Hello,

We run robotics workshops and sell classroom kits. We need a small two-legged walking robot that pupils build and then program over Wi-Fi. We expect to sell 400 kits a year.

It has to walk forward and turn on dry desks and hard floors. It should cross a metre of desk in 90 seconds or less, and walk for at least ten minutes on a charge. Finished robots go back into storage boxes, so standing straight it must fit 130 mm wide, 90 mm deep and 140 mm high. Please keep it under 220 g with its battery, as the shelves and the post both charge us for weight.

Pupils have glue and small cross-head screwdrivers. They don't solder. A teacher must be able to get at the electronics without tools, and one switch must stop everything.

It must take our usual controller module: 48 x 26 mm, two rows of 14 pins 22.86 mm apart, with a Micro-USB socket for programs. Charging is also by Micro-USB, from 0.5 A ports; the plug grips are up to 10.6 x 8.5 mm. Pupils like to add things, so leave outlets for at least four hobby servos of their own, two small motors and our sensors, which have a four-pin I2C plug at 2 mm pitch. We may later add our ultrasonic ranger, which looks forward through two round cans, 16 mm across and 26 mm apart.

The parts in one kit, electronics included, should cost us about 45 euros. We are a small laser-cutting workshop. There is no money for moulds or dies, and one person packs all the kits. Populated circuit boards we buy in.

Can you send us a proposal?

Regards,
Workshop manager

The designer's answer:

**Getting the weight over one foot**

To walk, the robot must stand on one foot while the other moves. To turn, it must also change the angle between foot and body. Ankles that roll can shift the weight. With hips that pitch, the feet swing forward but can't steer without slipping. Hips that yaw do both: with the weight on one foot, turning the hips carries the free foot forward, or twists the body on the spot. So I need four drives, two hips about vertical axes and two ankles about fore-and-aft axes.

Knees lose: walking on a flat desk doesn't need them, and they cost height and two more servos. This layout comes out at 121 mm, and one more servo case standing in each leg, like the ankle's, adds 22.8 mm, which makes 144 against the 140 allowed.

For the ankles I take an upper bound: the whole weight on one leg, before any lean has brought it nearer the ankle. At the 220 g limit that is 2.16 N, and with the hips 49 mm apart it acts at 24.5 mm: 0.053 N m. A 9 g hobby servo stalls at 0.18 N m, and I allow a third of that steadily, 0.06. This caps the half-spacing at about 27.8 mm. Closer hips would shorten each step, and with the toes turned out the heels would meet sooner. So I take 49.

The hips need less. Sliding a loaded sole round on the floor takes about 1.1 N x 24 mm = 0.026 N m at a friction of 1. One servo type therefore serves all four joints, which also helps the price and the packing.

The free foot tips the body over by rolling onto its outer edge. The ankle stands 23 mm above the floor and the sole reaches 32.25 mm outboard of it, so the ankle can rise to √(32.25² + 23²) = 39.6 mm, a gain of 16.6. With the feet side by side that leans the body asin(16.6/49) = 20° at most. I estimate that 22° is needed, still to be tested. If both hips first turn 35°, the ankles are only 49 cos 35° = 40.1 mm apart sideways, and the same rise gives up to 24°. So every push starts from a stride. A 30 mm sole instead of 40 would lift 9 mm and lean the body 13°, which is too little. The 40 mm soles make the robot 113.5 mm wide.

Each step carries the body 2 x 24.5 x sin 35° = 28 mm. At 1.8 s a step, a metre takes about 64 s.

**Flat sheet that has to carry shafts**

A single 4,000 euro mould would add 10 euros to each of the first 400 kits, and there is no budget for one. The structure is 24 pieces of 3 mm sheet, laser cut and mostly joined by glued fingers with 0.1 mm of play in their notches. It holds about 120 cm³ of sheet. In acrylic that weighs some 53 g more than in MDF, and takes the robot from 175 g to about 228, over the limit. So it is MDF, one thickness throughout.

Each leg is a box round its ankle servo, 18.7 mm wide: case, 0.5 of play and two walls. Inside it is 31 mm deep, because the servo with its spline is 29.7 long and has to pass up between front and rear. The rear wall frames the case and takes both ears. The hip servo stands upside down in a window of the base plate, and its horn lies under the leg's top. Its ear screws are blunt and 5 mm long, as ear and plate are 5.5 thick together. Pointed ones of 8 mm would stand 2.5 mm out under the head, clear of the legs but not of fingers. The short ones have 2.5 mm of MDF to hold in, and that hold has to be tested.

The foot could hang on the ankle horn alone. Then the weight, 25 mm ahead of the servo's short plain bush, would put 2.16 N x 25 mm = 0.054 N m on it. I make the foot a fork instead, with a second support at the front. An M4 screw cut into one sheet of MDF would have about four weak threads, so the screw clamps a tapped brass sleeve, 6 x 8 mm, against the front upright. The leg turns on the sleeve's plain outside with 0.25 mm of play.

The leg's rear wall ends 12.85 mm below the ankle axis and the sole's top lies 17 below, so the leg clears the sole at any roll angle.

**Filling the head**

The head carries the electronics. Four rechargeable AA cells weigh about 100 g and would take the robot to some 257 g. A single small lithium cell is light, but four stalled servos take 4.8 V x 2.8 A = 13.4 W and the controller 1.5 W. At 90% efficiency that is 4.5 A from 3.7 V, and the cell allows 3.75. Two 13 x 35 mm cells in series give at most 2.9 A even when nearly spent.

The cells hang under the carrier board, between the hip servos, with 5 mm to spare each side. The board stands on 30 mm brass standoffs. Above it, the servo plugs set the height of the walls: 30 standoff, 1.6 board, 2.5 header, 14 plug and about 4.5 for the bent wires come to 52.6 mm, and the walls are 53.

The board arrives populated, with a charger, a protector, a fuse, separate converters for servos and controller, ten servo outlets, two motor outputs and an I2C socket. Pupils couldn't use bare holes without soldering, so the board maker solders a two-pin header into each motor output. The slide switch stops both converters. A fingertip reaches it through a 24 mm port in the rear wall, which runs into the port for the programming plug. The plug ports are 12 x 9.5 mm, for grips of 10.6 x 8.5.

The face has two eyes, 25 and 18 mm across and 27 apart, and the ranger's cans, 16 mm across and 26 apart, pass through both.

Screws would hold the shell, but the teacher has no tools. Each side wall therefore ends in a spring arm whose barb hooks 0.7 mm under the base plate. About 4 N pushes each one back, and the shell lifts off.

**Leads and order of building**

The ankle leads leave the servos downward, swing inward and rise between the legs through a 20 x 6 mm slot in the base plate, which passes their plugs. The hip leads stay in the head.

Shell, legs and feet are glued first and the servos centred. Hip servos and standoffs go on the base plate. Each leg gets its horn and goes onto its hip spline, and the shaft screw is driven up through the leg's open bottom. Only then does the ankle servo close the leg. The sleeve waits flush in the leg's front while the foot goes over the spline with 1.7 mm to spare, and the support screw draws it forward. Carrier, controller, plugs and shell follow. The price is service: to change a hip servo, the foot and the ankle servo must come off first.

**Against the brief**

- Box: met, 113.5 of 130 wide, 71 of 90 deep, 121 of 140 high.
- Mass: 175 g estimated, under 220; to be weighed.
- A metre in 90 s: 64 s worked out without slip; to be tested on real desks, as is turning.
- Ten minutes: the cells hold 1.85 Wh, enough for 11 W on average, and with all four servos stalled the robot draws about 17 W. Walking should take far less; to be tested.
- Glue and screwdrivers, no soldering: met, provided the shop clips the front arm of each hip horn and opens two holes in each ankle horn before packing. For the one packer that is 800 arms and 1,600 holes a year; the time isn't worked out.
- Opening without tools: not shown. Pushed to the notch's stop, 1.2 mm, an arm bears about 29 MPa at its root, and thin MDF is only sure of 23. The arm must be longer or the stop nearer; then the spring arms need a trial on the shop's own sheet.
- One switch: met for every drive. It cuts the controller too, unless a programming cable is feeding it. Stopping that as well needs a switched feed, or the buyer's answer on whether it may run.
- Controller and Micro-USB: met for the module, on rows 9 x 2.54 = 22.86 mm apart, and both plugs; the charging socket comes with the populated board and isn't modelled yet. The module brings the Wi-Fi; programming over it is to be tested. Charging from a 0.5 A port is missed at the set current: 0.3 A into cells near 8.4 V is 2.52 W before losses, and the port gives 2.5, so an input limit must make the charger cut back towards the end, still to be tested.
- Outlets: met for servos, with six spare, for two motors and for I2C. The supply can't feed them all stalled together. How many may run at once, and a limit that keeps the cells under 3.75 A, must be worked out.
- Ranger: the eyes fit, but only 3.5 mm lies between face and carrier board for its circuit board, whose thickness must be asked of the buyer; to be tested.
- No moulds or dies: met.
- 45 euros: not costed. One sheet material, one servo type and no tooling serve it. A priced parts list must show it before release.

Weak spots still open:

- Each hip hangs on its servo's plain bush alone, with up to about 0.05 N m of tilting load, and will loosen first. It needs a second support, as the ankle has.
- The wood has no travel stops. If both hips turn toes out, the heels meet at about 32°, so the software must limit them. That limit must hold under pupils' own programs and isn't in the model yet.

And one of heat:

- The protector's transistors may run near 130 °C with everything stalled, an estimate still to be tested. A board that is safe to touch is therefore missed. It needs transistors of lower resistance, chosen so that they can burn neither fingers nor cells. Still to be worked out are that resistance, from the current and the heat the board can shed, and the current at which the protector opens, which may then have to be set anew.

The model that follows has neither the cooler protector nor the other changes named above yet, and that holds up its release.

design.py (build123d, millimetres) builds the pieces and their assembly, and ends with product, the parts list, where each made piece names the folder of its shop programs. Its other words: bodies: what moves as one, the first standing still; joins: how the copies of a body hold; joints: a tree, each at 0 in the pose drawn; stops: copies that meet at the end of a range; cables: drawn only; order: each copy with the way it comes from, and how far; show: about six seconds of the product at work; yearly: how many are made in a year; spec: the ratings, loads, sizes and flows of such a product; drives: what moves each axis; balances: it walks, flies, swims or balances. Part 1 of 2:

FILE: design.py
"""Four-servo walking biped, a kit of laser-cut MDF: two hips that yaw, two ankles that roll, the electronics in the head."""
from math import cos, radians, sin, sqrt, tan

from build123d import *


SHEET = 3
GLUE_PLAY = 0.1  # a glued finger in its notch
SLIP_PLAY, TAB_LEAD = 0.2, 0.5  # the head's tabs in the base plate's notches, and their lead-in

# Micro servo, SG90 class: z = 0 under the ears, the output on the z axis, the lead at the +x end
SERVO_L, SERVO_W = 22.8, 12.2
SERVO_UP, SERVO_DOWN = 6.8, 15.9  # case above and below the ears' underside
SERVO_NOSE = 6.1  # from the output to the nearer end of the case
SERVO_MID = SERVO_NOSE - SERVO_L / 2
SERVO_SEAMS = (-1.2, -11.4)  # gear cap, middle case, bottom cover
SERVO_PLAY = 0.5  # in its window
EAR_SPAN, EAR_T, EAR_PITCH, EAR_HOLE = 32.3, 2.5, 27.8, 2.1
EAR_X = (SERVO_MID - EAR_PITCH / 2, SERVO_MID + EAR_PITCH / 2)
COLLAR_D, COLLAR_H = 11.6, 4
IDLER_CAP_D, IDLER_CAP_X = 5.6, -6.6
COLLAR_TOP = SERVO_UP + COLLAR_H
SPLINE_D, SPLINE_ROOT, SPLINE_TEETH, SPLINE_H = 4.8, 4.4, 21, 3
BUSH_L = 2  # the plain bush of the output
CASE_SCREW_D, CASE_SCREW_L, CASE_SCREW_SINK, CASE_SCREW_INSET = 1, 17, 0.7, 1.3
LEAD_Z, LEAD_DEPTH = 4 - SERVO_DOWN, 1.6  # where the lead leaves the case
WIRE_D, WIRE_PITCH = 1.1, 1.15

# Horns: the hub passes through the wood and the arms lie on its far face
HORN_GAP = 0.7  # from the servo's collar to the hub and the wood
HORN_HUB_D, HORN_T, HORN_WEB, HORN_RECESS_D = 7, 1.5, 1, 4.6
HORN_ROOT_W, HORN_TIP_W = 5.6, 4
HORN_HOLES = (5.5, 7.5, 9.5, 11.5, 13.5)
HORN_REACH = 15.5
HORN_Z = COLLAR_TOP + HORN_GAP
HORN_SOCKET = SPLINE_H - HORN_GAP
HIP_HORN_SCREWS = (-HORN_HOLES[3], HORN_HOLES[2])  # the rear one's head passes outside the servo's idler cap
ANKLE_HORN_SCREWS = (HORN_HOLES[2], HORN_HOLES[4])
HUB_HOLE = HORN_HUB_D + 0.3

# Screws and their holes
EAR_SCREW_D, EAR_PILOT = 2, 1.4
HIP_EAR_SCREW_L, ANKLE_EAR_SCREW_L = 5, 7  # the hips' screws end inside the base plate, away from fingers
HORN_SCREW_D, HORN_SCREW_L, HORN_PILOT, HORN_OPENED, HORN_CLEAR = 1.7, 5, 1.2, 1.9, 2.2
M2, M2_CLEAR, SHAFT_SCREW_L, BOARD_SCREW_L = 2, 2.2, 4, 6
PIVOT_D, PIVOT_L, PIVOT_PITCH, PIVOT_CLEAR = 4, 10, 0.7, 4.3  # M4 support screws
SLEEVE_D, SLEEVE_L, SLEEVE_PLAY = 6, 8, 0.25  # each draws a tapped sleeve against its upright, and the leg turns on the sleeve's plain outside
# Heads: diameter, height, height of the rim, diameter of the flat crown, width of the cross
DOME_HEAD, FLAT_HEAD = (10.6, 2.8, 0.5, 1, 5.4), (8.4, 1.3, 1, 7.8, 4.8)
M2_HEAD, HORN_SCREW_HEAD = (4, 1.6, 0.7, 1.6, 2.1), (3.2, 1.4, 0.7, 1.4, 1.8)
EAR_SCREW_HEAD, EAR_SCREW_COLLAR = (3.4, 1.7, 1, 1.6, 2), (4.8, 0.5)
CASE_SCREW_HEAD = (1.8, 0.6, 0.3, 0.8, 1)

# Axes
HIP_X, HIP_Y = 24.5, 2
ANKLE_Z = 23
SWING = 90  # each way, the servo's travel
# The gait: standing ankle, pushing ankle, hips in a step and in the dance. Every push starts from a stride, which brings the weight nearer the standing sole
LEAN, PUSH, STRIDE, TWIST = 27, 65, 35, 45

# Legs; heights are measured down from the leg's top
LEG_W, LEG_H = SERVO_W + SERVO_PLAY + 2 * SHEET, 38.5
LEG_D = 37  # the whole ankle servo, spline and all, passes up between front and rear
LEG_NOSE = 16  # from the hip axis to the leg's front
LEG_PIVOT = 33
LEG_FINGERS = ((7, 11.5), (16, 22), (27.5, 33.5))  # from, to
LEG_TAB, LEG_SIDE_TAB_Y = 6, 7.5
LEG_WINDOW_W, LEG_WINDOW_H, LEG_WINDOW_DROP = 9, 15, 14.5
LEG_PORT_D, LEG_PORT_DROP = 20, 18
LEG_TAIL = 3.5  # from the ankle axis down to the centre of the rear wall's round end
LEG_SLIT_W, LEG_SLIT_H, LEG_SLIT_DROP = 4.5, 5.5, 7.5
LEG_TOP_Z = ANKLE_Z + LEG_PIVOT
LEG_FRONT_Y = HIP_Y - LEG_NOSE
LEG_Y, LEG_REAR_Y = LEG_FRONT_Y + LEG_D / 2, LEG_FRONT_Y + LEG_D
ANKLE_SERVO_Y = LEG_REAR_Y - SHEET - EAR_T
HIP_HORN_CLIP = LEG_NOSE - SHEET - 0.5

# Feet
SOLE_W, SOLE_L, SOLE_R, SOLE_TOE = 40, 62, 11, 5
UPRIGHT_W = 15.5
FORK_GAP = HORN_SOCKET + 1.7  # the glued foot passes over the spline with this much to spare
FRONT_UPRIGHT_Y = LEG_FRONT_Y - FORK_GAP - SHEET  # front faces
REAR_UPRIGHT_Y = ANKLE_SERVO_Y + HORN_Z
SOLE_Y = FRONT_UPRIGHT_Y - SOLE_TOE

# Head
HEAD_W, HEAD_D, WALL_H = 70, 70, 53
HEAD_TAB, FACE_TAB_X, SIDE_TAB_Y = 8, 16, 24
CORNER_TAB, CORNER_TAB_INSET = 6.5, 15
BIG_EYE_D, SMALL_EYE_D, EYE_X, EYE_H = 25, 18, 13.5, 30.5
PORT_W, PORT_H, PORT_R = 12, 9.5, 2  # round a Micro-USB plug, whose grip is 10.6 x 8.5 at most
FINGER_PORT_D = 24  # a whole fingertip goes in and slides the power switch
# A spring catch in each side wall hooks under the base plate, whose front edge then bears on the face; push both hooks back and the shell lifts off
CATCH_Y, CATCH_W, CATCH_L, CATCH_SLOT = 22.2, 3.5, 26, 2.2  # the arm's front edge, its width, its length down to the barb, the slots beside it
BARB, BARB_SLOPE, BARB_LAND, BARB_NOSE, BARB_LEAD = 0.8, 0.4, 0.4, 2.6, 25  # the slope takes up the sheet's tolerance; the lead-in is in degrees
CATCH_ROOM = 1.2  # the notch stops the arm when it is pushed back so far
BASE_HOLES = ((-3, 3), (5.5, 8))  # y, diameter
LEAD_SLOT_W, LEAD_SLOT_D, LEAD_SLOT_Y = 20, 6, 19
HIP_SERVO_Z = LEG_TOP_Z + HORN_Z
DECK_Z = HIP_SERVO_Z - EAR_T  # top of the base plate

# Carrier board and what stands on it, in the board's own x and y
STANDOFF_D, STANDOFF_L, STANDOFF_THREAD, STANDOFF_RIBS = 3.3, 30, 6, 10
STANDOFF_X, STANDOFF_Y = 18.5, 25.5
STANDOFFS = [(i * STANDOFF_X, j * STANDOFF_Y) for j in (-1, 1) for i in (-1, 1)]
BOARD_W, BOARD_L, BOARD_T, BOARD_R = 43, 57, 1.6, 2
BOARD_Z = DECK_Z + STANDOFF_L
BOARD_TOP = BOARD_Z + BOARD_T
PITCH, PIN, PIN_OUT, PIN_TAIL, PIN_HOLE = 2.54, 0.64, 6, 3, 1  # 2.54 mm square-pin headers
BAR_H, SOCKET_H = 2.5, 8.5
CONTACT = PIN - 0.04  # a spring contact before the pin opens it
SERVO_HEADER_X, SERVO_HEADER_Y, SERVO_ROWS = 17.5, -13, 5  # signal inward, plus in the middle, ground outward
MOTOR_HEADER_X, MOTOR_HEADER_Y = 16.3, 17
MODULE_W, MODULE_L, MODULE_T, MODULE_Y, MODULE_PINS = 26, 48, 1.2, 4, 14
MODULE_ROW_X = 4.5 * PITCH
MODULE_Z = BOARD_TOP + SOCKET_H + BAR_H
SHIELD_W, SHIELD_L, SHIELD_H, SHIELD_Y = 16, 16, 2.2, -6
I2C_W, I2C_D, I2C_H, I2C_Y, I2C_PITCH = 12.6, 5, 7, -25.5, 2
USB_W, USB_L, USB_H = 7.5, 5.5, 2.6  # Micro-USB B receptacle, mouth 6.9 x 1.85
CHARGE_X = -10.5
SWITCH_X, SWITCH_Y = 10.5, 25.2
SWITCH_L, SWITCH_W, SWITCH_H, SWITCH_TRAVEL, LEVER_W, LEVER_H, LEVER_OUT = 8.6, 4.5, 4.4, 2, 2, 1.5, 4
SWITCH_PINS, SWITCH_LEGS, SWITCH_PIN_HOLE, SWITCH_LEG_HOLE = (-2, 0, 2), (-4, 4), 0.9, 1.2
CELL_D, CELL_L, CELL_X, CELL_Y, CELL_SLEEVE, CELL_FACE_D = 13, 35, 6.8, -27, 0.2, 9.2
CELL_LEAD_D, CELL_LEAD_PITCH, CELL_LEAD_OUT = 0.8, 5, 2.5
CELL_PIN_PITCH = 3.5  # the leads are formed inward, which leaves the soldering iron room beside the sockets
PAD_W, PAD_L, PAD_T, PAD_Y, CELL_LIFT = 19, 25, 2, -11, 1.5  # foam tape holds the cells this far off the board, clear of the sockets' solder tails
CELL_DROP = CELL_LIFT + CELL_D / 2
BEAD_D, BEAD_L, BEAD_Y, BEAD_LEAD_D, BEAD_HOLE = 2.4, 4, 5.5, 0.5, 0.7  # the charger's thermistor lies against both cells
BEAD_DROP = CELL_DROP - sqrt((CELL_D + BEAD_D) ** 2 / 4 - CELL_X ** 2)
PLUG_H, PLUG_T, CRIMP_W, CRIMP_DEPTH, PLUG_BEND = 14, 2.5, 1.7, 4, 4  # JR servo plug and the bend of its wires
HIP_PLUG_Y, ANKLE_PLUG_Y = SERVO_HEADER_Y + PITCH, SERVO_HEADER_Y + 2 * PITCH

ON_FLOOR = (Align.CENTER, Align.CENTER, Align.MIN)
HANGING = (Align.CENTER, Align.CENTER, Align.MAX)
SIDES = (-1, 1)  # left and right, seen from the front


# ---------------------------------------------------------------- head

def end_wall():
    """Outline of face and rear wall, standing on y = 0: tabs above and below, notches for the side walls."""
    with BuildSketch() as wall:
        with Locations((0, WALL_H / 2)):
            Rectangle(HEAD_W, WALL_H)
            with GridLocations(2 * FACE_TAB_X, 0, 2, 1):
                Rectangle(HEAD_TAB, WALL_H + 2 * SHEET)
            with GridLocations(HEAD_W - SHEET, WALL_H - 2 * CORNER_TAB_INSET, 2, 2):
                Rectangle(SHEET, CORNER_TAB + GLUE_PLAY, mode=Mode.SUBTRACT)
        chamfer(wall.vertices().group_by(Axis.Y)[0], TAB_LEAD)
    return wall.sketch


def head_plate(notch, side_tabs):
    """Outline of top and base plate, with a notch for each tab of the four walls; side_tabs: the y of the side walls' tabs."""
    with BuildSketch() as plate:
        Rectangle(HEAD_W, HEAD_D)
        with GridLocations(2 * FACE_TAB_X, HEAD_D - SHEET, 2, 2):
            Rectangle(notch, SHEET, mode=Mode.SUBTRACT)
        with Locations(*[(s * (HEAD_W - SHEET) / 2, y) for s in SIDES for y in side_tabs]):
            Rectangle(SHEET, notch, mode=Mode.SUBTRACT)
    return plate.sketch


def catch_hook():
    """Lower end of a catch's arm, from the wall's edge down through the base plate; its barb points to the front."""
    tip, crest = CATCH_Y - BARB, -SHEET - BARB_SLOPE
    end = crest - BARB_LAND - BARB_NOSE
    with BuildSketch() as hook:
        Polygon((CATCH_Y, 0), (CATCH_Y, -SHEET), (tip, crest), (tip, crest - BARB_LAND), (tip + BARB_NOSE * tan(radians(BARB_LEAD)), end),
                (CATCH_Y + CATCH_W, end), (CATCH_Y + CATCH_W, 0), align=None)
    return hook.sketch


def make_face_panel():
    with BuildPart() as face:
        extrude(end_wall(), amount=SHEET)
        with Locations((-EYE_X, EYE_H)):
            Hole(BIG_EYE_D / 2)
        with Locations((EYE_X, EYE_H)):
            Hole(SMALL_EYE_D / 2)
    return face.part


def make_head_rear():
    with BuildPart() as rear:
        extrude(end_wall(), amount=SHEET)
        with BuildSketch():
            with Locations((CHARGE_X, BOARD_TOP + USB_H / 2 - DECK_Z), (0, MODULE_Z + MODULE_T + USB_H / 2 - DECK_Z)):
                RectangleRounded(PORT_W, PORT_H, PORT_R)
            with Locations((SWITCH_X, BOARD_TOP + SWITCH_H / 2 - DECK_Z)):
                Circle(FINGER_PORT_D / 2)
        extrude(amount=SHEET, mode=Mode.SUBTRACT)
    return rear.part


def make_head_side():
    """Its front is toward -x."""
    with BuildPart() as side:
        with BuildSketch() as wall:
            with Locations((0, WALL_H / 2)):
                Rectangle(HEAD_D - 2 * SHEET, WALL_H)
                with GridLocations(0, WALL_H - 2 * CORNER_TAB_INSET, 1, 2):
                    Rectangle(HEAD_D, CORNER_TAB)
            with Locations((-SIDE_TAB_Y, -SHEET / 2), *[(s * SIDE_TAB_Y, WALL_H + SHEET / 2) for s in SIDES]):
                Rectangle(HEAD_TAB, SHEET)
            chamfer(wall.vertices().group_by(Axis.Y)[0], TAB_LEAD)
            with Locations((CATCH_Y + CATCH_W / 2, 0)):
                with GridLocations(CATCH_W + CATCH_SLOT, 0, 2, 1):
                    SlotOverall(2 * (CATCH_L - SHEET), CATCH_SLOT, rotation=90, mode=Mode.SUBTRACT)
            add(catch_hook())
        extrude(amount=SHEET)
    return side.part


def make_head_top():
    with BuildPart() as top:
        extrude(head_plate(HEAD_TAB + GLUE_PLAY, (-SIDE_TAB_Y, SIDE_TAB_Y)), amount=SHEET)
    return top.part


def make_base_plate():
    with BuildPart() as base:
        extrude(head_plate(HEAD_TAB + SLIP_PLAY, (-SIDE_TAB_Y,)), amount=SHEET)
        with BuildSketch():
            with Locations(*[(s * HIP_X, HIP_Y - SERVO_MID) for s in SIDES]):
                Rectangle(SERVO_W + SERVO_PLAY, SERVO_L + SERVO_PLAY)  # micro servo window
            with Locations((0, LEAD_SLOT_Y)):
                Rectangle(LEAD_SLOT_W, LEAD_SLOT_D)
            with Locations(*[(s * (HEAD_W - SHEET) / 2, CATCH_Y - SLIP_PLAY / 2) for s in SIDES]):
                Rectangle(SHEET, SLIP_PLAY / 2 + CATCH_W + CATCH_ROOM, align=(Align.CENTER, Align.MIN))  # notch of a catch
        extrude(amount=SHEET, mode=Mode.SUBTRACT)
        with Locations(*[(s * HIP_X, HIP_Y - x) for s in SIDES for x in EAR_X]):
            Hole(EAR_PILOT / 2)
        with Locations(*STANDOFFS):
            Hole(M2_CLEAR / 2)
        for y, d in BASE_HOLES:
            with Locations((0, y)):
                Hole(d / 2)
    return base.part


# ---------------------------------------------------------------- legs

def leg_end(height, fingers):
    """Outline of a leg's front or rear, hanging from y = 0: one tab on top, notches for the sides' fingers."""
    with BuildSketch() as wall:
        with Locations((0, -SHEET)):
            Rectangle(LEG_W, height - SHEET, align=(Align.CENTER, Align.MAX))
            Rectangle(LEG_TAB, SHEET, align=(Align.CENTER, Align.MIN))
        for start, end in fingers:
            with Locations(*[(s * (LEG_W - SHEET) / 2, -(start + end) / 2) for s in SIDES]):
                Rectangle(SHEET, end - start + GLUE_PLAY, mode=Mode.SUBTRACT)
    return wall.sketch


def leg_side():
    """Outline of a leg's side, its front toward -x: three fingers in front, one behind, two tabs on top."""
    with BuildSketch() as wall:
        with Locations((0, -SHEET)):
            Rectangle(LEG_D - 2 * SHEET, LEG_H - SHEET, align=(Align.CENTER, Align.MAX))
        with Locations(*[(s * LEG_SIDE_TAB_Y, -SHEET / 2) for s in SIDES]):
            Rectangle(LEG_TAB, SHEET)
        for s, fingers in ((-1, LEG_FINGERS), (1, LEG_FINGERS[:1])):
            for start, end in fingers:
                with Locations((s * (LEG_D - SHEET) / 2, -(start + end) / 2)):
                    Rectangle(SHEET, end - start)
    return wall.sketch


def make_leg_front():
    with BuildPart() as front:
        extrude(leg_end(LEG_H, LEG_FINGERS), amount=SHEET)
        with BuildSketch():
            with Locations((0, -LEG_WINDOW_DROP)):
                SlotOverall(LEG_WINDOW_H, LEG_WINDOW_W, rotation=90)  # lets a driver reach the ankle servo's ear
        extrude(amount=SHEET, mode=Mode.SUBTRACT)
        with Locations((0, -LEG_PIVOT)):
            Hole((SLEEVE_D + SLEEVE_PLAY) / 2)  # the pivot sleeve turns in it
    return front.part


def make_leg_rear():
    """It frames the ankle servo and takes both of its ears."""
    with BuildPart() as rear:
        with BuildSketch():
            add(leg_end(LEG_PIVOT + LEG_TAIL, LEG_FINGERS[:1]))
            with Locations((0, -LEG_PIVOT - LEG_TAIL)):
                Circle(LEG_W / 2)
        extrude(amount=SHEET)
        with BuildSketch():
            with Locations((0, -LEG_SLIT_DROP)):
                Rectangle(LEG_SLIT_W, LEG_SLIT_H)
            with Locations((0, -LEG_PIVOT - SERVO_MID)):
                Rectangle(SERVO_W + SERVO_PLAY, SERVO_L + SERVO_PLAY)  # micro servo window
        extrude(amount=SHEET, mode=Mode.SUBTRACT)
        with Locations(*[(0, -LEG_PIVOT - x) for x in EAR_X]):
            Hole(EAR_PILOT / 2)
    return rear.part


def make_leg_outer_side():
    with BuildPart() as side:
        extrude(leg_side(), amount=SHEET)
    return side.part


def make_leg_inner_side():
    with BuildPart() as side:
        extrude(leg_side(), amount=SHEET)
        with Locations((0, -LEG_PORT_DROP)):
            Hole(LEG_PORT_D / 2)
    return side.part


def make_leg_top():
    with BuildPart() as top:
        with BuildSketch():
            Rectangle(LEG_W, LEG_D)
            with GridLocations(0, LEG_D - SHEET, 1, 2):
                Rectangle(LEG_TAB + GLUE_PLAY, SHEET, mode=Mode.SUBTRACT)
            with GridLocations(LEG_W - SHEET, 2 * LEG_SIDE_TAB_Y, 2, 2):
                Rectangle(SHEET, LEG_TAB + GLUE_PLAY, mode=Mode.SUBTRACT)
        extrude(amount=SHEET)
        with Locations((0, HIP_Y - LEG_Y)):
            Hole(HUB_HOLE / 2)
            with Locations(*[(0, -x) for x in HIP_HORN_SCREWS]):
                Hole(HORN_CLEAR / 2)
    return top.part


# ---------------------------------------------------------------- feet

def make_sole():
    """One of a foot's two layers; x = 0 is its inner edge, y = 0 its toe. The other foot takes it turned over."""
    with BuildPart() as sole:
        with BuildSketch() as outline:
            Rectangle(SOLE_W, SOLE_L, align=(Align.MIN, Align.MIN))
            fillet(outline.vertices().group_by(Axis.X)[-1], SOLE_R)
            with Locations(*[(UPRIGHT_W / 2, y + SHEET / 2 - SOLE_Y) for y in (FRONT_UPRIGHT_Y, REAR_UPRIGHT_Y)]):
                Rectangle(UPRIGHT_W, SHEET + GLUE_PLAY, mode=Mode.SUBTRACT)
        extrude(amount=SHEET)
    return sole.part


def upright():
    """Outline of an upright about the ankle axis; its foot goes through both layers of the sole."""
    with BuildSketch() as outline:
        Circle(UPRIGHT_W / 2)
        Rectangle(UPRIGHT_W, ANKLE_Z, align=(Align.CENTER, Align.MAX))
    return outline.sketch


def make_front_upright():
    with BuildPart() as front:
        extrude(upright(), amount=SHEET)
        Hole(PIVOT_CLEAR / 2)
    return front.part


def make_rear_upright():
    with BuildPart() as rear:
        extrude(upright(), amount=SHEET)
        Hole(HUB_HOLE / 2)
        with Locations(*[(0, -r) for r in ANKLE_HORN_SCREWS]):
            Hole(HORN_PILOT / 2)
    return rear.part


# ---------------------------------------------------------------- servos and horns, bought

CASE_SCREWS = [(SERVO_MID + i * (SERVO_L / 2 - CASE_SCREW_INSET), j * (SERVO_W / 2 - CASE_SCREW_INSET), CASE_SCREW_SINK - SERVO_DOWN) for i in SIDES for j in SIDES]


def spline(play=0.0):
    """Section of the 21-tooth micro servo spline."""
    step = 180 / SPLINE_TEETH
    radii = [(SPLINE_ROOT if k % 2 else SPLINE_D) / 2 + play for k in range(2 * SPLINE_TEETH)]
    with BuildSketch() as teeth:
        Polygon(*[(r * cos(radians(k * step)), r * sin(radians(k * step))) for k, r in enumerate(radii)], align=None)
    return teeth.sketch


def make_servo_case():
    with BuildPart() as case:
        with BuildSketch(Plane.XY.offset(-SERVO_DOWN)):
            with Locations((SERVO_MID, 0)):
                RectangleRounded(SERVO_L, SERVO_W, 0.6)
        extrude(amount=SERVO_DOWN + SERVO_UP)
        for z in SERVO_SEAMS:
            with BuildSketch(Plane.XY.offset(z)):
                with Locations((SERVO_MID, 0)):
                    Rectangle(SERVO_L + 1, SERVO_W + 1)
                    RectangleRounded(SERVO_L - 0.4, SERVO_W - 0.4, 0.4, mode=Mode.SUBTRACT)
            extrude(amount=0.2, mode=Mode.SUBTRACT)
        with BuildSketch():  # ears, each with a slit to its hole
            with Locations((SERVO_MID, 0)):
                RectangleRounded(EAR_SPAN, SERVO_W, 1)
                with GridLocations(EAR_PITCH, 0, 2, 1):
                    Circle(EAR_HOLE / 2, mode=Mode.SUBTRACT)
                with GridLocations(EAR_SPAN, 0, 2, 1):
                    Rectangle(EAR_SPAN - EAR_PITCH, 1, mode=Mode.SUBTRACT)
        extrude(amount=EAR_T)
        with BuildSketch(Plane.XY.offset(SERVO_UP)):  # caps over the output gear and the idler pin
            Circle(COLLAR_D / 2)
            with Locations((IDLER_CAP_X, 0)):
                Circle(IDLER_CAP_D / 2)
        extrude(amount=COLLAR_H)
        with Locations((0, 0, COLLAR_TOP)):
            Hole(SPLINE_D / 2 + 0.05, BUSH_L)
        with Locations((SERVO_NOSE, 0, LEAD_Z)):
            Box(2 * LEAD_DEPTH, 3 * WIRE_PITCH + 0.4, WIRE_D + 0.5, mode=Mode.SUBTRACT)  # the lead comes out here
        with Locations(*CASE_SCREWS):
            Cylinder(CASE_SCREW_HEAD[0] / 2 + 0.05, CASE_SCREW_SINK, align=HANGING, mode=Mode.SUBTRACT)
            Cylinder(CASE_SCREW_D / 2, CASE_SCREW_L, align=ON_FLOOR, mode=Mode.SUBTRACT)
    return case.part


def make_servo_output():
    """z = 0 at the top of the collar."""
    with BuildPart() as output:
        extrude(spline(), amount=SPLINE_H)
        Cylinder(SPLINE_D / 2, BUSH_L, align=HANGING)
        with Locations((0, 0, SPLINE_H)):
            Hole(M2 / 2, SHAFT_SCREW_L)
    return output.part


def horn_arm():
    """Outline of one tapered arm along +x, without its holes."""
    tip = HORN_REACH - HORN_TIP_W / 2
    with BuildSketch() as arm:
        Polygon((0, -HORN_ROOT_W / 2), (tip, -HORN_TIP_W / 2), (tip, HORN_TIP_W / 2), (0, HORN_ROOT_W / 2), align=None)
        with Locations((tip, 0)):
            Circle(HORN_TIP_W / 2)
    return arm.sketch


def horn_hub():
    """z = 0 at the mouth of the splined socket."""
    with BuildPart() as hub:
        Cylinder(HORN_HUB_D / 2, SHEET + HORN_T, align=ON_FLOOR)
        chamfer(hub.edges().sort_by(Axis.Z)[0], 0.3)
        extrude(spline(0.01), amount=HORN_SOCKET, mode=Mode.SUBTRACT)
    return hub.part


def make_hip_horn():
    """Two arms; the one along +x is clipped to fit behind the leg's front."""
    with BuildPart() as horn:
        with BuildSketch(Plane.XY.offset(SHEET)):
            add(horn_arm())
            mirror(about=Plane.YZ)
            with Locations(*[(s * r, 0) for s in SIDES for r in HORN_HOLES]):
                Circle(HORN_PILOT / 2, mode=Mode.SUBTRACT)
            with Locations((HIP_HORN_CLIP, 0)):
                Rectangle(HORN_REACH, HORN_HUB_D, align=(Align.MIN, Align.CENTER), mode=Mode.SUBTRACT)
        extrude(amount=HORN_T)
        add(horn_hub())
        with Locations((0, 0, SHEET + HORN_T)):
            CounterBoreHole(M2_CLEAR / 2, HORN_RECESS_D / 2, SHEET + HORN_T - HORN_SOCKET - HORN_WEB)
    return horn.part


def make_ankle_horn():
    """One arm; two of its holes are opened for the screws."""
    with BuildPart() as horn:
        with BuildSketch(Plane.XY.offset(SHEET)):
            add(horn_arm())
            for r in HORN_HOLES:
                with Locations((r, 0)):
                    Circle((HORN_OPENED if r in ANKLE_HORN_SCREWS else HORN_PILOT) / 2, mode=Mode.SUBTRACT)
        extrude(amount=HORN_T)
        add(horn_hub())
        with Locations((0, 0, SHEET + HORN_T)):
            CounterBoreHole(M2_CLEAR / 2, HORN_RECESS_D / 2, SHEET + HORN_T - HORN_SOCKET - HORN_WEB)
    return horn.part


# ---------------------------------------------------------------- screws and standoffs, bought

def cross_screw(d, length, head, collar=None):
    """Cross-recessed screw that bears on z = 0. collar: diameter and height of a washer that is part of the head."""
    head_d, head_h, rim, crown, recess = head
    tip, taper = 0.38 * d, 0.12 * d
    with BuildPart() as screw:
        with BuildSketch(Plane.XZ):
            with BuildLine():
                Polyline((crown / 2, head_h), (0, head_h), (0, -length), (tip, -length), (d / 2, taper - length), (d / 2, 0), (head_d / 2, 0), (head_d / 2, rim))
                TangentArc((crown / 2, head_h), (head_d / 2, rim), tangent=(1, 0))
            make_face()
        revolve(axis=Axis.Z)
        if collar:
            Cylinder(collar[0] / 2, collar[1], align=ON_FLOOR)
        for plane in (Plane.XZ, Plane.YZ):
            with BuildSketch(plane):
                with Locations((0, head_h)):
                    Polygon((-recess / 2, 0), (-recess / 8, -recess / 2), (recess / 8, -recess / 2), (recess / 2, 0), align=None)
            extrude(amount=recess / 9, both=True, mode=Mode.SUBTRACT)
    return screw.part


def make_hip_ear_screw():
    return cross_screw(EAR_SCREW_D, HIP_EAR_SCREW_L, EAR_SCREW_HEAD, collar=EAR_SCREW_COLLAR)


def make_ankle_ear_screw():
    return cross_screw(EAR_SCREW_D, ANKLE_EAR_SCREW_L, EAR_SCREW_HEAD, collar=EAR_SCREW_COLLAR)


def make_horn_screw():
    return cross_screw(HORN_SCREW_D, HORN_SCREW_L, HORN_SCREW_HEAD)


def make_shaft_screw():
    return cross_screw(M2, SHAFT_SCREW_L, M2_HEAD)


def make_board_screw():
    return cross_screw(M2, BOARD_SCREW_L, M2_HEAD)


def make_domed_support_screw():
    return cross_screw(PIVOT_D, PIVOT_L, DOME_HEAD)


def make_flat_support_screw():
    return cross_screw(PIVOT_D, PIVOT_L, FLAT_HEAD)


def make_pivot_sleeve():
    with BuildPart() as sleeve:
        Cylinder(SLEEVE_D / 2, SLEEVE_L, align=ON_FLOOR)
        chamfer(sleeve.edges().filter_by(GeomType.CIRCLE), 0.2)
        Hole(PIVOT_D / 2)
    return sleeve.part


def make_case_screw():
    return cross_screw(CASE_SCREW_D, CASE_SCREW_L, CASE_SCREW_HEAD)


def make_standoff():
    with BuildPart() as standoff:
        with BuildSketch():
            Circle(STANDOFF_D / 2)
            with PolarLocations(STANDOFF_D / 2, STANDOFF_RIBS):
                Rectangle(0.25, 0.25, rotation=45, mode=Mode.SUBTRACT)  # straight knurl
        extrude(amount=STANDOFF_L)
        with Locations((0, 0, 0), (0, 0, STANDOFF_L - STANDOFF_THREAD)):
            Cylinder(M2 / 2, STANDOFF_THREAD, align=ON_FLOOR, mode=Mode.SUBTRACT)
    return standoff.part


# ---------------------------------------------------------------- carrier board and its fittings

def pin_grid(columns, rows, x=0.0, y=0.0):
    """Places of a header's pins about x, y, row by row from the front."""
    return [(x + (i - (columns - 1) / 2) * PITCH, y + (j - (rows - 1) / 2) * PITCH) for j in range(rows) for i in range(columns)]


SERVO_PINS = {s: pin_grid(3, SERVO_ROWS, s * SERVO_HEADER_X, SERVO_HEADER_Y) for s in SIDES}
MOTOR_PINS = {s: pin_grid(2, 1, s * MOTOR_HEADER_X, MOTOR_HEADER_Y) for s in SIDES}
SOCKET_PINS = {s: pin_grid(1, MODULE_PINS, s * MODULE_ROW_X, MODULE_Y) for s in SIDES}
CELL_PINS = {s: [(s * CELL_X + k * CELL_PIN_PITCH / 2, CELL_Y + CELL_L + CELL_LEAD_OUT) for k in SIDES] for s in SIDES}
BEAD_PINS = pin_grid(1, 2, 0, BEAD_Y)


def make_carrier_board():
    with BuildPart() as board:
        with BuildSketch():
            RectangleRounded(BOARD_W, BOARD_L, BOARD_R)
            with Locations(*STANDOFFS):
                Circle(M2_CLEAR / 2, mode=Mode.SUBTRACT)
            with Locations(*[p for pins in (SERVO_PINS, MOTOR_PINS, SOCKET_PINS, CELL_PINS) for s in SIDES for p in pins[s]]):
                Circle(PIN_HOLE / 2, mode=Mode.SUBTRACT)
            with Locations(*BEAD_PINS):
                Circle(BEAD_HOLE / 2, mode=Mode.SUBTRACT)
            for places, d in ((SWITCH_PINS, SWITCH_PIN_HOLE), (SWITCH_LEGS, SWITCH_LEG_HOLE)):
                with Locations(*[(SWITCH_X + x, SWITCH_Y) for x in places]):
                    Circle(d / 2, mode=Mode.SUBTRACT)
        extrude(amount=BOARD_T)
    return board.part


def make_servo_header():
    with BuildPart() as bar:
        Box(3 * PITCH, SERVO_ROWS * PITCH, BAR_H, align=ON_FLOOR)
        chamfer(bar.edges().filter_by(Axis.Z), 0.3)
        with Locations(*pin_grid(3, SERVO_ROWS)):
            Box(PIN, PIN, BAR_H, align=ON_FLOOR, mode=Mode.SUBTRACT)
    return bar.part


def make_header_pin():
    with BuildPart() as pin:
        with Locations((0, 0, -PIN_TAIL)):
            Box(PIN, PIN, PIN_TAIL + BAR_H + PIN_OUT, align=ON_FLOOR)
        chamfer(pin.edges().group_by(Axis.Z)[-1], 0.15)
    return pin.part


def make_motor_header():
    with BuildPart() as header:
        Box(2 * PITCH, PITCH, BAR_H, align=ON_FLOOR)
        with Locations(*[(x, y, -PIN_TAIL) for x, y in pin_grid(2, 1)]):
            Box(PIN, PIN, PIN_TAIL + BAR_H + PIN_OUT, align=ON_FLOOR)
    return header.part


def make_module_socket():
    with BuildPart() as socket:
        Box(PITCH, MODULE_PINS * PITCH, SOCKET_H, align=ON_FLOOR)
        with Locations(*pin_grid(1, MODULE_PINS)):
            Box(PIN, 0.4, PIN_TAIL, align=HANGING)
            with Locations((0, 0, SOCKET_H)):
                Box(CONTACT, CONTACT, PIN_OUT + 0.5, align=HANGING, mode=Mode.SUBTRACT)
    return socket.part


def make_module_header():
    """z = 0 where it sits on its socket."""
    with BuildPart() as header:
        Box(PITCH, MODULE_PINS * PITCH, BAR_H, align=ON_FLOOR)
        with Locations(*pin_grid(1, MODULE_PINS)):
            Box(PIN, PIN, BAR_H, align=ON_FLOOR, mode=Mode.SUBTRACT)
    return header.part


def make_controller_module():
    with BuildPart() as module:
        with BuildSketch():
            RectangleRounded(MODULE_W, MODULE_L, 1.5)
        extrude(amount=MODULE_T)
        with Locations(*[p for s in SIDES for p in pin_grid(1, MODULE_PINS, s * MODULE_ROW_X)]):
            Box(PIN, PIN, BAR_H + PIN_OUT, align=HANGING)
        with Locations((0, 0, MODULE_T)):
            with Locations((0, 4 - MODULE_L / 2)):
                Box(8, 2, 1, align=ON_FLOOR)  # chip aerial
            with Locations((0, 10)):
                Box(5, 5, 0.9, align=ON_FLOOR)  # USB bridge
            with Locations(*[(s * 7.5, MODULE_L / 2 - 4) for s in SIDES]):
                Box(3, 4, 1.5, align=ON_FLOOR)  # reset and user buttons
                Cylinder(0.9, 2, align=ON_FLOOR)
    return module.part


def make_module_shield():
    with BuildPart() as shield:
        Box(SHIELD_W, SHIELD_L, SHIELD_H, align=ON_FLOOR)
        fillet(shield.edges().filter_by(Axis.Z), 0.6)
    return shield.part


def make_program_socket():
    """Micro-USB B; the mouth lies at y = 0 and looks toward +y."""
    with BuildPart() as socket:
        with BuildSketch(Plane.XZ) as shell:
            Rectangle(USB_W, USB_H, align=(Align.CENTER, Align.MIN))
            chamfer(shell.vertices().group_by(Axis.Y)[0], 0.9)
        extrude(amount=USB_L)
        with BuildSketch(Plane.XZ) as mouth:
            with Locations((0, USB_H / 2)):
                Rectangle(6.9, 1.85)
                chamfer(mouth.vertices().group_by(Axis.Y)[0], 0.75)
            with Locations((0, USB_H / 2 + 0.3)):
                Rectangle(5, 0.6, mode=Mode.SUBTRACT)  # contact tongue
        extrude(amount=3.5, mode=Mode.SUBTRACT)
    return socket.part


def make_i2c_socket():
    with BuildPart() as socket:
        Box(I2C_W, I2C_D, I2C_H, align=ON_FLOOR)
        with Locations((0, 0, I2C_H)):
            Box(I2C_W - 2, I2C_D - 1.4, I2C_H - 2, align=HANGING, mode=Mode.SUBTRACT)
            with Locations((0, -I2C_D / 2)):
                Box(I2C_W - 4, 2, I2C_H / 2, align=HANGING, mode=Mode.SUBTRACT)  # keyway for the plug
        with GridLocations(I2C_PITCH, 0, 4, 1):
            Box(0.5, 0.5, I2C_H - 1, align=ON_FLOOR)
    return socket.part


def make_switch_body():
    with BuildPart() as body:
        Box(SWITCH_L, SWITCH_W, SWITCH_H, align=ON_FLOOR)
        with Locations((0, SWITCH_W / 2, SWITCH_H / 2)):
            Box(LEVER_W + SWITCH_TRAVEL, SWITCH_W, LEVER_H + 0.1, mode=Mode.SUBTRACT)
        with Locations(*[(x, 0) for x in SWITCH_PINS + SWITCH_LEGS]):
            Box(0.5, 0.5, PIN_TAIL, align=HANGING)
    return body.part


def make_switch_lever():
    with BuildPart() as lever:
        Box(LEVER_W, SWITCH_W / 2 + LEVER_OUT, LEVER_H, align=(Align.CENTER, Align.MIN, Align.CENTER))
    return lever.part


def make_cell():
    """Aluminium can along z from its vented end; both leads are bent toward -y, into the board."""
    with BuildPart() as cell:
        with Locations((0, 0, CELL_SLEEVE)):
            Cylinder(CELL_D / 2 - CELL_SLEEVE, CELL_L - CELL_SLEEVE, align=ON_FLOOR)
            for angle in (30, 120):
                Box(CELL_FACE_D - 0.4, 0.3, 0.4, rotation=(0, 0, angle), mode=Mode.SUBTRACT)  # vent score
        for k in SIDES:
            x, pin, z = k * CELL_LEAD_PITCH / 2, k * CELL_PIN_PITCH / 2, CELL_L + CELL_LEAD_OUT
            with BuildLine() as lead:
                FilletPolyline((x, 0, CELL_L), (x, 0, z), (pin, -CELL_D / 2, z), (pin, -CELL_DROP - PIN_TAIL, z), radius=1.2)
            with BuildSketch(Plane.XY.offset(CELL_L)):
                with Locations((x, 0)):
                    Circle(CELL_LEAD_D / 2)
            sweep(path=lead.wire())
    return cell.part


def make_cell_sleeve():
    with BuildPart() as sleeve:
        Cylinder(CELL_D / 2, CELL_L, align=ON_FLOOR)
        Hole(CELL_FACE_D / 2)
        with Locations((0, 0, CELL_SLEEVE)):
            Cylinder(CELL_D / 2 - CELL_SLEEVE, CELL_L, align=ON_FLOOR, mode=Mode.SUBTRACT)
    return sleeve.part


def make_cell_pad():
    with BuildPart() as pad:
        Box(PAD_W, PAD_L, PAD_T, align=HANGING)
    return pad.part


def make_thermistor():
    """Epoxy bead along y; its two leads rise into the board."""
    with BuildPart() as bead:
        Cylinder(BEAD_D / 2, BEAD_L, rotation=(90, 0, 0))
        fillet(bead.edges().filter_by(GeomType.CIRCLE), 0.4)
        with Locations(*pin_grid(1, 2)):
            Cylinder(BEAD_LEAD_D / 2, BEAD_DROP + PIN_TAIL, align=ON_FLOOR)
    return bead.part


def make_servo_plug():
    with BuildPart() as plug:
        Box(3 * PITCH, PLUG_T, PLUG_H, align=ON_FLOOR)
        chamfer(plug.edges().filter_by(Axis.Z).group_by(Axis.Y)[0], 0.5)  # the bevels that key it
        with Locations(*pin_grid(3, 1)):
            Box(CONTACT, CONTACT, PIN_OUT + 0.5, align=ON_FLOOR, mode=Mode.SUBTRACT)
            with Locations((0, 0, PLUG_H)):
                Box(CRIMP_W, CRIMP_W, CRIMP_DEPTH, align=HANGING, mode=Mode.SUBTRACT)  # a wire is crimped in each
    return plug.part


# ---------------------------------------------------------------- places

def facing_front(x, y, z):
    """An upright panel whose front face lies at y."""
    return Location(Plane.XZ.offset(-y - SHEET).shift_origin((x, y + SHEET, z)))


def facing_side(x, y, z):
    """An upright panel whose middle lies at x, with its own x toward the rear."""
    return Location(Plane((x - SHEET / 2, y, z), x_dir=(0, 1, 0), z_dir=(1, 0, 0)))


def sole_place(s, layer):
    return Location((s * (HIP_X - UPRIGHT_W / 2), SOLE_Y, (layer + (s < 0)) * SHEET), (0, 180 * (s < 0), 0))

HIPS = [Location(Plane((s * HIP_X, HIP_Y, HIP_SERVO_Z), x_dir=(0, -1, 0), z_dir=(0, 0, -1))) for s in SIDES]
ANKLES = [Location(Plane((s * HIP_X, ANKLE_SERVO_Y, ANKLE_Z), x_dir=(0, 0, -1), z_dir=(0, 1, 0))) for s in SIDES]
SERVOS = HIPS + ANKLES
FLIP = Rot(180, 0, 0)
PIVOTS = [Location((s * HIP_X, FRONT_UPRIGHT_Y, ANKLE_Z), (90, 0, 0)) for s in SIDES]
CELLS = [Location((s * CELL_X, CELL_Y, BOARD_Z - CELL_DROP), (-90, 0, 0)) for s in SIDES]

if __name__ == "__main__":
    head_side, sole = make_head_side(), make_sole()
    leg_top, leg_front, leg_rear = make_leg_top(), make_leg_front(), make_leg_rear()
    inner_side, outer_side = make_leg_inner_side(), make_leg_outer_side()
    front_upright, rear_upright = make_front_upright(), make_rear_upright()
    case, output, case_screw = make_servo_case(), make_servo_output(), make_case_screw()
    hip_horn, ankle_horn = make_hip_horn(), make_ankle_horn()
    hip_ear_screw, ankle_ear_screw, pivot_sleeve = make_hip_ear_screw(), make_ankle_ear_screw(), make_pivot_sleeve()
    horn_screw, shaft_screw, board_screw = make_horn_screw(), make_shaft_screw(), make_board_screw()
    standoff, cell, sleeve, plug = make_standoff(), make_cell(), make_cell_sleeve(), make_servo_plug()
    servo_header, pin, motor_header = make_servo_header(), make_header_pin(), make_motor_header()
    socket, module_header = make_module_socket(), make_module_header()
    assembly = Compound(children=[
        Location((0, 0, DECK_Z - SHEET)) * make_base_plate(),  # Base plate-1
        facing_front(0, -HEAD_D / 2, DECK_Z) * make_face_panel(),  # Face panel-1
        facing_front(0, HEAD_D / 2 - SHEET, DECK_Z) * make_head_rear(),  # Head rear-1
        *[facing_side(s * (HEAD_W - SHEET) / 2, 0, DECK_Z) * head_side for s in SIDES],  # Head side
        Location((0, 0, DECK_Z + WALL_H)) * make_head_top(),  # Head top-1
        *[Location((s * HIP_X, LEG_Y, LEG_TOP_Z - SHEET)) * leg_top for s in SIDES],  # Leg top
        *[facing_front(s * HIP_X, LEG_FRONT_Y, LEG_TOP_Z) * leg_front for s in SIDES],  # Leg front
        *[facing_front(s * HIP_X, LEG_REAR_Y - SHEET, LEG_TOP_Z) * leg_rear for s in SIDES],  # Leg rear
        *[facing_side(s * (HIP_X - (LEG_W - SHEET) / 2), LEG_Y, LEG_TOP_Z) * inner_side for s in SIDES],  # Leg inner side
        *[facing_side(s * (HIP_X + (LEG_W - SHEET) / 2), LEG_Y, LEG_TOP_Z) * outer_side for s in SIDES],  # Leg outer side
        *[sole_place(s, layer) * sole for layer in (0, 1) for s in SIDES],  # Sole
        *[facing_front(s * HIP_X, FRONT_UPRIGHT_Y, ANKLE_Z) * front_upright for s in SIDES],  # Front upright
        *[facing_front(s * HIP_X, REAR_UPRIGHT_Y, ANKLE_Z) * rear_upright for s in SIDES],  # Rear upright
        *[servo * case for servo in SERVOS],  # Servo case
        *[servo * Pos(0, 0, COLLAR_TOP) * output for servo in SERVOS],  # Servo output
        *[servo * Pos(*at) * FLIP * case_screw for servo in SERVOS for at in CASE_SCREWS],  # Case screw
        *[hip * Pos(0, 0, HORN_Z) * hip_horn for hip in HIPS],  # Hip horn
        *[ankle * Pos(0, 0, HORN_Z) * ankle_horn for ankle in ANKLES],  # Ankle horn
        *[servo * Pos(0, 0, HORN_Z + HORN_SOCKET + HORN_WEB) * shaft_screw for servo in SERVOS],  # Shaft screw
        *[hip * Pos(x, 0, 0) * FLIP * hip_ear_screw for hip in HIPS for x in EAR_X],  # Hip ear screw
        *[ankle * Pos(x, 0, 0) * FLIP * ankle_ear_screw for ankle in ANKLES for x in EAR_X],  # Ankle ear screw
        *[hip * Pos(x, 0, HORN_Z) * FLIP * horn_screw for hip in HIPS for x in HIP_HORN_SCREWS],  # Horn screw
        *[ankle * Pos(x, 0, HORN_Z + SHEET + HORN_T) * horn_screw for ankle in ANKLES for x in ANKLE_HORN_SCREWS],  # Horn screw
        *[pivot * Pos(0, 0, -SHEET) * FLIP * pivot_sleeve for pivot in PIVOTS],  # Pivot sleeve
        PIVOTS[0] * Rot(0, 0, -10) * make_domed_support_screw(),  # Domed support screw-1
        PIVOTS[1] * Rot(0, 0, 15) * make_flat_support_screw(),  # Flat support screw-1
        *[Location((x, y, DECK_Z)) * standoff for x, y in STANDOFFS],  # Standoff
        *[Location((x, y, DECK_Z - SHEET)) * FLIP * board_screw for x, y in STANDOFFS],  # Board screw
        *[Location((x, y, BOARD_TOP)) * board_screw for x, y in STANDOFFS],  # Board screw
        Location((0, 0, BOARD_Z)) * make_carrier_board(),  # Carrier board-1
        *[Location((s * SERVO_HEADER_X, SERVO_HEADER_Y, BOARD_TOP)) * servo_header for s in SIDES],  # Servo header
        *[Location((x, y, BOARD_TOP)) * pin for s in SIDES for x, y in SERVO_PINS[s]],  # Header pin
        *[Location((s * MOTOR_HEADER_X, MOTOR_HEADER_Y, BOARD_TOP)) * motor_header for s in SIDES],  # Motor header
        *[Location((s * MODULE_ROW_X, MODULE_Y, BOARD_TOP)) * socket for s in SIDES],  # Module socket
        Location((0, I2C_Y, BOARD_TOP)) * make_i2c_socket(),  # I2C socket-1
        Location((SWITCH_X, SWITCH_Y, BOARD_TOP)) * make_switch_body(),  # Switch body-1
        Location((SWITCH_X - SWITCH_TRAVEL / 2, SWITCH_Y, BOARD_TOP + SWITCH_H / 2)) * make_switch_lever(),  # Switch lever-1
        *[place * cell for place in CELLS],  # Cell
        *[place * sleeve for place in CELLS],  # Cell sleeve
        Location((0, PAD_Y, BOARD_Z)) * make_cell_pad(),  # Cell pad-1
        Location((0, BEAD_Y, BOARD_Z - BEAD_DROP)) * make_thermistor(),  # Thermistor-1
        Location((0, MODULE_Y, MODULE_Z)) * make_controller_module(),  # Controller module-1
        *[Location((s * MODULE_ROW_X, MODULE_Y, MODULE_Z - BAR_H)) * module_header for s in SIDES],  # Module header
        Location((0, MODULE_Y + SHIELD_Y, MODULE_Z + MODULE_T)) * make_module_shield(),  # Module shield-1
        Location((0, MODULE_Y + MODULE_L / 2 + 0.6, MODULE_Z + MODULE_T)) * make_program_socket(),  # Program socket-1
        *[Location((s * SERVO_HEADER_X, y, BOARD_TOP + BAR_H)) * plug for y in (HIP_PLUG_Y, ANKLE_PLUG_Y) for s in SIDES],  # Servo plug
    ])


# ---------------------------------------------------------------- product

def copies(name, *numbers):
    return [f"{name}-{n}" for n in numbers]


def wood(name):
    return {"folder": name.lower().replace(" ", "_"), "material": "MDF", "finish": "MDF"}


def thread(male, d, pitch, start, end):
    return {"male": male, "d": d, "pitch": pitch, "from": [0, 0, start], "to": [0, 0, end]}


WOODEN = ("Base plate", "Face panel", "Head rear", "Head side", "Head top", "Leg top", "Leg front", "Leg rear", "Leg inner side", "Leg outer side",
          "Sole", "Front upright", "Rear upright")
SERVO = "hobby servo micro 9 g, plastic gears, 180 deg travel, 4.8 V, 0.18 N m, 0.12 s per 60 deg"
MODULE = "controller module 48 x 26, 192 MHz, Wi-Fi and Bluetooth LE, 5 V"
CELL = "capacitor-type lithium cell 13 x 35, 3.7 V 250 mAh, full at 4.2 V, charge 0.5 A, discharge 3.75 A, radial leads"
HEADER = "pin header 3x5, 2.54 mm pitch, straight, 3 A"
SWITCH = "miniature side-lever power slide switch, SPDT, 12 V 0.1 A"
SUPPORT_SCREWS = ("Domed support screw-1", "Flat support screw-1")
LIMBS = ((1, "left", -1), (2, "right", 1))  # copy number, name, side

pieces = {
    **{name: wood(name) for name in WOODEN},
    "Carrier board": {"folder": "carrier_board", "material": "FR4", "finish": "#1c2622 plastic"},
    "Servo case": {"bought": SERVO, "material": "PC", "finish": "#12269c plastic", "grams": 8.3},
    "Servo output": {"bought": SERVO, "material": "acetal (POM)", "finish": "white plastic", "grams": 0.3,
                     "threads": [thread(False, M2, 0.4, SPLINE_H, SPLINE_H - SHAFT_SCREW_L)]},
    "Case screw": {"bought": SERVO, "material": "steel", "finish": "nickel", "grams": 0.1},
    "Hip horn": {"bought": "micro servo horn, two arms, 21-tooth spline", "material": "PA6", "finish": "white plastic", "grams": 0.3},
    "Ankle horn": {"bought": "micro servo horn, one arm, 21-tooth spline", "material": "PA6", "finish": "white plastic", "grams": 0.25},
    "Shaft screw": {"bought": "ISO7045 M2x4"},
    "Board screw": {"bought": "ISO7045 M2x6", "finish": "blackened steel"},
    "Horn screw": {"bought": "pan-head tapping screw 1.7 x 5, blunt, cross recess", "material": "steel", "finish": "nickel", "grams": 0.13,
                   "threads": [thread(True, HORN_SCREW_D, -0.6, 0, -HORN_SCREW_L)]},
    "Hip ear screw": {"bought": "washer-head tapping screw 2 x 5, blunt, cross recess", "material": "steel", "finish": "nickel", "grams": 0.24,
                      "threads": [thread(True, EAR_SCREW_D, -0.8, 0, -HIP_EAR_SCREW_L)]},
    "Ankle ear screw": {"bought": "washer-head tapping screw 2 x 7, blunt, cross recess", "material": "steel", "finish": "nickel", "grams": 0.29,
                        "threads": [thread(True, EAR_SCREW_D, -0.8, 0, -ANKLE_EAR_SCREW_L)]},
    "Domed support screw": {"bought": "truss-head machine screw M4 x 10, cross recess", "material": "stainless steel 304", "finish": "stainless steel", "grams": 1.9,
                            "threads": [thread(True, PIVOT_D, PIVOT_PITCH, 0, -PIVOT_L)]},
    "Flat support screw": {"bought": "wafer-head machine screw M4 x 10, cross recess", "material": "steel", "finish": "zinc steel", "grams": 1.3,
                           "threads": [thread(True, PIVOT_D, PIVOT_PITCH, 0, -PIVOT_L)]},
    "Pivot sleeve": {"bought": "round spacer M4 x 8, threaded, outside 6, brass", "material": "brass", "finish": "brass", "grams": 1.2,
                     "threads": [thread(False, PIVOT_D, PIVOT_PITCH, 0, SLEEVE_L)]},
    "Standoff": {"bought": "knurled round standoff M2 x 30, female-female, brass", "material": "brass", "finish": "brass", "grams": 1.7,
                 "threads": [thread(False, M2, 0.4, 0, STANDOFF_THREAD), thread(False, M2, 0.4, STANDOFF_L, STANDOFF_L - STANDOFF_THREAD)]},
    "Servo header": {"bought": HEADER, "material": "PBT-GF30", "finish": "black plastic", "grams": 0.3},
    "Header pin": {"bought": HEADER, "material": "brass", "finish": "tin", "grams": 0.04},
    "Motor header": {"bought": "pin header 1x2, 2.54 mm pitch, straight, 3 A", "material": "PBT-GF30", "finish": "black plastic", "grams": 0.12},
    "Module socket": {"bought": "pin header, female 1x14, 2.54 mm pitch, 8.5 mm high", "material": "PBT-GF30", "finish": "black plastic", "grams": 1.1},
    "I2C socket": {"bought": "wire-to-board socket, 4 pins, 2 mm pitch, upright, surface mount", "material": "PA6", "finish": "white plastic", "grams": 0.4},
    "Switch body": {"bought": SWITCH, "material": "steel", "finish": "zinc steel", "grams": 0.37},
    "Switch lever": {"bought": SWITCH, "material": "acetal (POM)", "finish": "black plastic", "grams": 0.04},
    "Cell": {"bought": CELL, "material": "aluminium", "finish": "aluminium", "grams": 8.5},
    "Cell sleeve": {"bought": CELL, "material": "PET", "finish": "black plastic", "grams": 0.3},
    "Cell pad": {"bought": "double-sided foam tape pad 19 x 25 x 2", "material": "foam", "finish": "black foam", "grams": 0.15},
    "Thermistor": {"bought": "NTC thermistor 10 kilohm, B 3435, epoxy bead, radial leads", "material": "epoxy", "finish": "black plastic", "grams": 0.05},
    "Controller module": {"bought": MODULE, "material": "FR4", "finish": "#14181a plastic", "grams": 4},
    "Module header": {"bought": MODULE, "material": "PBT-GF30", "finish": "#d8b010 plastic", "grams": 0.8},
    "Module shield": {"bought": MODULE, "material": "steel", "finish": "tin", "grams": 1},
    "Program socket": {"bought": MODULE, "material": "steel", "finish": "nickel", "grams": 0.3},
    "Servo plug": {"bought": "JR servo plug, 3 ways, 2.54 mm pitch, 3 A", "material": "PA6", "finish": "black plastic", "grams": 0.4},
}


def servo_parts(n):
    return [f"Servo case-{n}", f"Servo output-{n}", *copies("Case screw", *range(4 * n - 3, 4 * n + 1))]


def leg_walls(n):
    return [f"{name}-{n}" for name in ("Leg inner side", "Leg outer side", "Leg front", "Leg rear")]


bodies, joins, joints, drives = {"head": ["Base plate-1"]}, [], [], []
for n, name, s in LIMBS:
    inner, outer, front, rear = leg_walls(n)
    lower, upper = copies("Sole", n, n + 2)
    uprights = [f"Front upright-{n}", f"Rear upright-{n}"]
    bodies[f"{name} leg"] = [f"Leg top-{n}", *leg_walls(n), f"Servo output-{n}", f"Hip horn-{n}", f"Shaft screw-{n}", *copies("Horn screw", 2 * n - 1, 2 * n),
                             *[part for part in servo_parts(n + 2) if "output" not in part], *copies("Ankle ear screw", 2 * n - 1, 2 * n)]
    bodies[f"{name} foot"] = [lower, upper, *uprights, f"Servo output-{n + 2}", f"Ankle horn-{n}", f"Shaft screw-{n + 2}",
                              *copies("Horn screw", 2 * n + 3, 2 * n + 4), f"Pivot sleeve-{n}", SUPPORT_SCREWS[n - 1]]
    joins += [[wall, f"Leg top-{n}", "glue"] for wall in leg_walls(n)] + [[end, side, "glue"] for end in (front, rear) for side in (inner, outer)]
    joins += [[upper, lower, "glue"]] + [[post, layer, "glue"] for post in uprights for layer in (lower, upper)]
    joints += [{"name": f"{name} hip", "type": "hinge", "on": "head", "moves": f"{name} leg", "at": [s * HIP_X, HIP_Y, LEG_TOP_Z], "axis": [0, 0, 1], "range": [-SWING, SWING]},
               {"name": f"{name} ankle", "type": "hinge", "on": f"{name} leg", "moves": f"{name} foot", "at": [s * HIP_X, REAR_UPRIGHT_Y, ANKLE_Z], "axis": [0, 1, 0], "range": [-SWING, SWING]}]
    drives += [{"joint": f"{name} {joint}", "by": servo_parts(k)[:2], "rated": 0.06, "peak": 0.18, "speed": 500}  # rated: a third of the stall torque
               for joint, k in (("hip", n), ("ankle", n + 2))]

HEAD_WALLS = ["Head side-1", "Head side-2", "Face panel-1", "Head rear-1"]
joins += [[wall, "Head top-1", "glue"] for wall in HEAD_WALLS] + [[end, side, "glue"] for end in HEAD_WALLS[2:] for side in HEAD_WALLS[:2]]
joins += [[side, "Base plate-1", "snap"] for side in HEAD_WALLS[:2]]
joins += [[part, "Carrier board-1", "solder"]
          for part in (*copies("Header pin", *range(1, 31)), *copies("Motor header", 1, 2), *copies("Module socket", 1, 2), *copies("Cell", 1, 2), "Thermistor-1", "I2C socket-1", "Switch body-1")]
joins += [["Cell pad-1", part, "glue"] for part in ("Carrier board-1", *copies("Cell sleeve", 1, 2))]
# Module and servo plugs are plugged in: spring contacts hold them, and they pull off by hand
joins += [["Controller module-1", f"Module socket-{n}", "press"] for n in (1, 2)]
joins += [[f"Servo plug-{plug}", f"Header pin-{first + k}", "press"] for plug, first in ((1, 10), (2, 25), (3, 13), (4, 28)) for k in range(3)]

bodies["switch lever"] = ["Switch lever-1"]
joints.append({"name": "power switch", "type": "slide", "on": "head", "moves": "switch lever", "at": [SWITCH_X, SWITCH_Y, BOARD_TOP + SWITCH_H / 2], "axis": [1, 0, 0],
               "range": [0, SWITCH_TRAVEL]})

UP, DOWN, FRONT, BACK, LEFT, RIGHT = (0, 0, 1), (0, 0, -1), (0, -1, 0), (0, 1, 0), (-1, 0, 0), (1, 0, 0)


def put(parts, way, travel=20):
    return {"put": parts, "from": way, "travel": travel}


def limb_steps(n, name, s):
    """Leg and foot are glued up aside; the leg is screwed to its hip before the ankle servo closes it.
    The pivot sleeve waits flush in the leg's front while the foot goes on, and the support screw draws it out against the upright."""
    inner, outer, front, rear = leg_walls(n)
    return [
        {"group": f"{name} leg", "steps": [
            {"put": [f"Leg top-{n}"]}, put([inner], [-s, 0, 0]), put([outer], [s, 0, 0]), put([front], FRONT), put([rear], BACK),
            put([f"Hip horn-{n}"], DOWN, 45), put(copies("Horn screw", 2 * n - 1, 2 * n), UP)]},
        put([f"@{name} leg"], DOWN), put([f"Shaft screw-{n}"], DOWN, 45),
        {"put": servo_parts(n + 2), "path": [[0, EAR_T - COLLAR_TOP - SPLINE_H - SERVO_PLAY, 0], [0, 0, -35]]},
        put(copies("Ankle ear screw", 2 * n - 1, 2 * n), FRONT, 45), put([f"Pivot sleeve-{n}"], FRONT),
        {"group": f"{name} foot", "steps": [
            {"put": [f"Sole-{n}"]}, put([f"Sole-{n + 2}"], UP), put([f"Front upright-{n}", f"Rear upright-{n}"], UP),
            put([f"Ankle horn-{n}"], BACK), put(copies("Horn screw", 2 * n + 3, 2 * n + 4), BACK)]},
        {"put": [f"@{name} foot"], "path": [[0, (HORN_SOCKET + FORK_GAP) / 2, 0], [0, 0, -25]], "aside": {f"Pivot sleeve-{n}": [0, FORK_GAP, 0]}},
        put([f"Shaft screw-{n + 2}"], BACK), put([SUPPORT_SCREWS[n - 1]], FRONT)]


order = [
    {"put": ["Base plate-1"]},
    put(servo_parts(1), UP), put(servo_parts(2), UP), put(copies("Hip ear screw", 1, 2, 3, 4), UP, 30),
    put(copies("Standoff", 1, 2, 3, 4), UP), put(copies("Board screw", 1, 2, 3, 4), DOWN),
    *[step for limb in LIMBS for step in limb_steps(*limb)],
    {"group": "carrier", "steps": [
        {"put": ["Carrier board-1"]}, put(["I2C socket-1"], UP), put(copies("Module socket", 1, 2), UP),
        *[put([f"Servo header-{n}", *copies("Header pin", *range(15 * n - 14, 15 * n + 1))], UP) for n in (1, 2)],
        put(copies("Motor header", 1, 2), UP),
        put(["Switch body-1", "Switch lever-1"], UP), put(["Thermistor-1"], DOWN), put(["Cell pad-1"], DOWN),
        *[put([f"Cell-{n}", f"Cell sleeve-{n}"], DOWN) for n in (1, 2)]]},
    put(["@carrier"], UP), put(copies("Board screw", 5, 6, 7, 8), UP),
    put(["Controller module-1", *copies("Module header", 1, 2), "Module shield-1", "Program socket-1"], UP),
    put(copies("Servo plug", 1, 2), UP), put(copies("Servo plug", 3, 4), UP),
    {"group": "shell", "steps": [
        {"put": ["Head top-1"]}, put(["Head side-1"], LEFT), put(["Head side-2"], RIGHT), put(["Face panel-1"], FRONT), put(["Head rear-1"], BACK)]},
    put(["@shell"], UP, 60),
]


def lead(stations):
    """The orange, red and brown wires of one flat lead. A station: body, middle of the lead, heading, the way across it toward brown, wire pitch."""
    wires = []
    for k, colour in ((-1, "#e07a10"), (0, "#b81e10"), (1, "#3a1c10")):
        through = []
        for body, at, way, across, pitch in stations:
            way = Vector(way).normalized()
            across = (Vector(across) - way * Vector(across).dot(way)).normalized()
            through.append([body, tuple(Vector(at) + across * (k * pitch)), tuple(way)])
        wires.append({"d": WIRE_D, "finish": f"{colour} plastic", "through": through})
    return wires
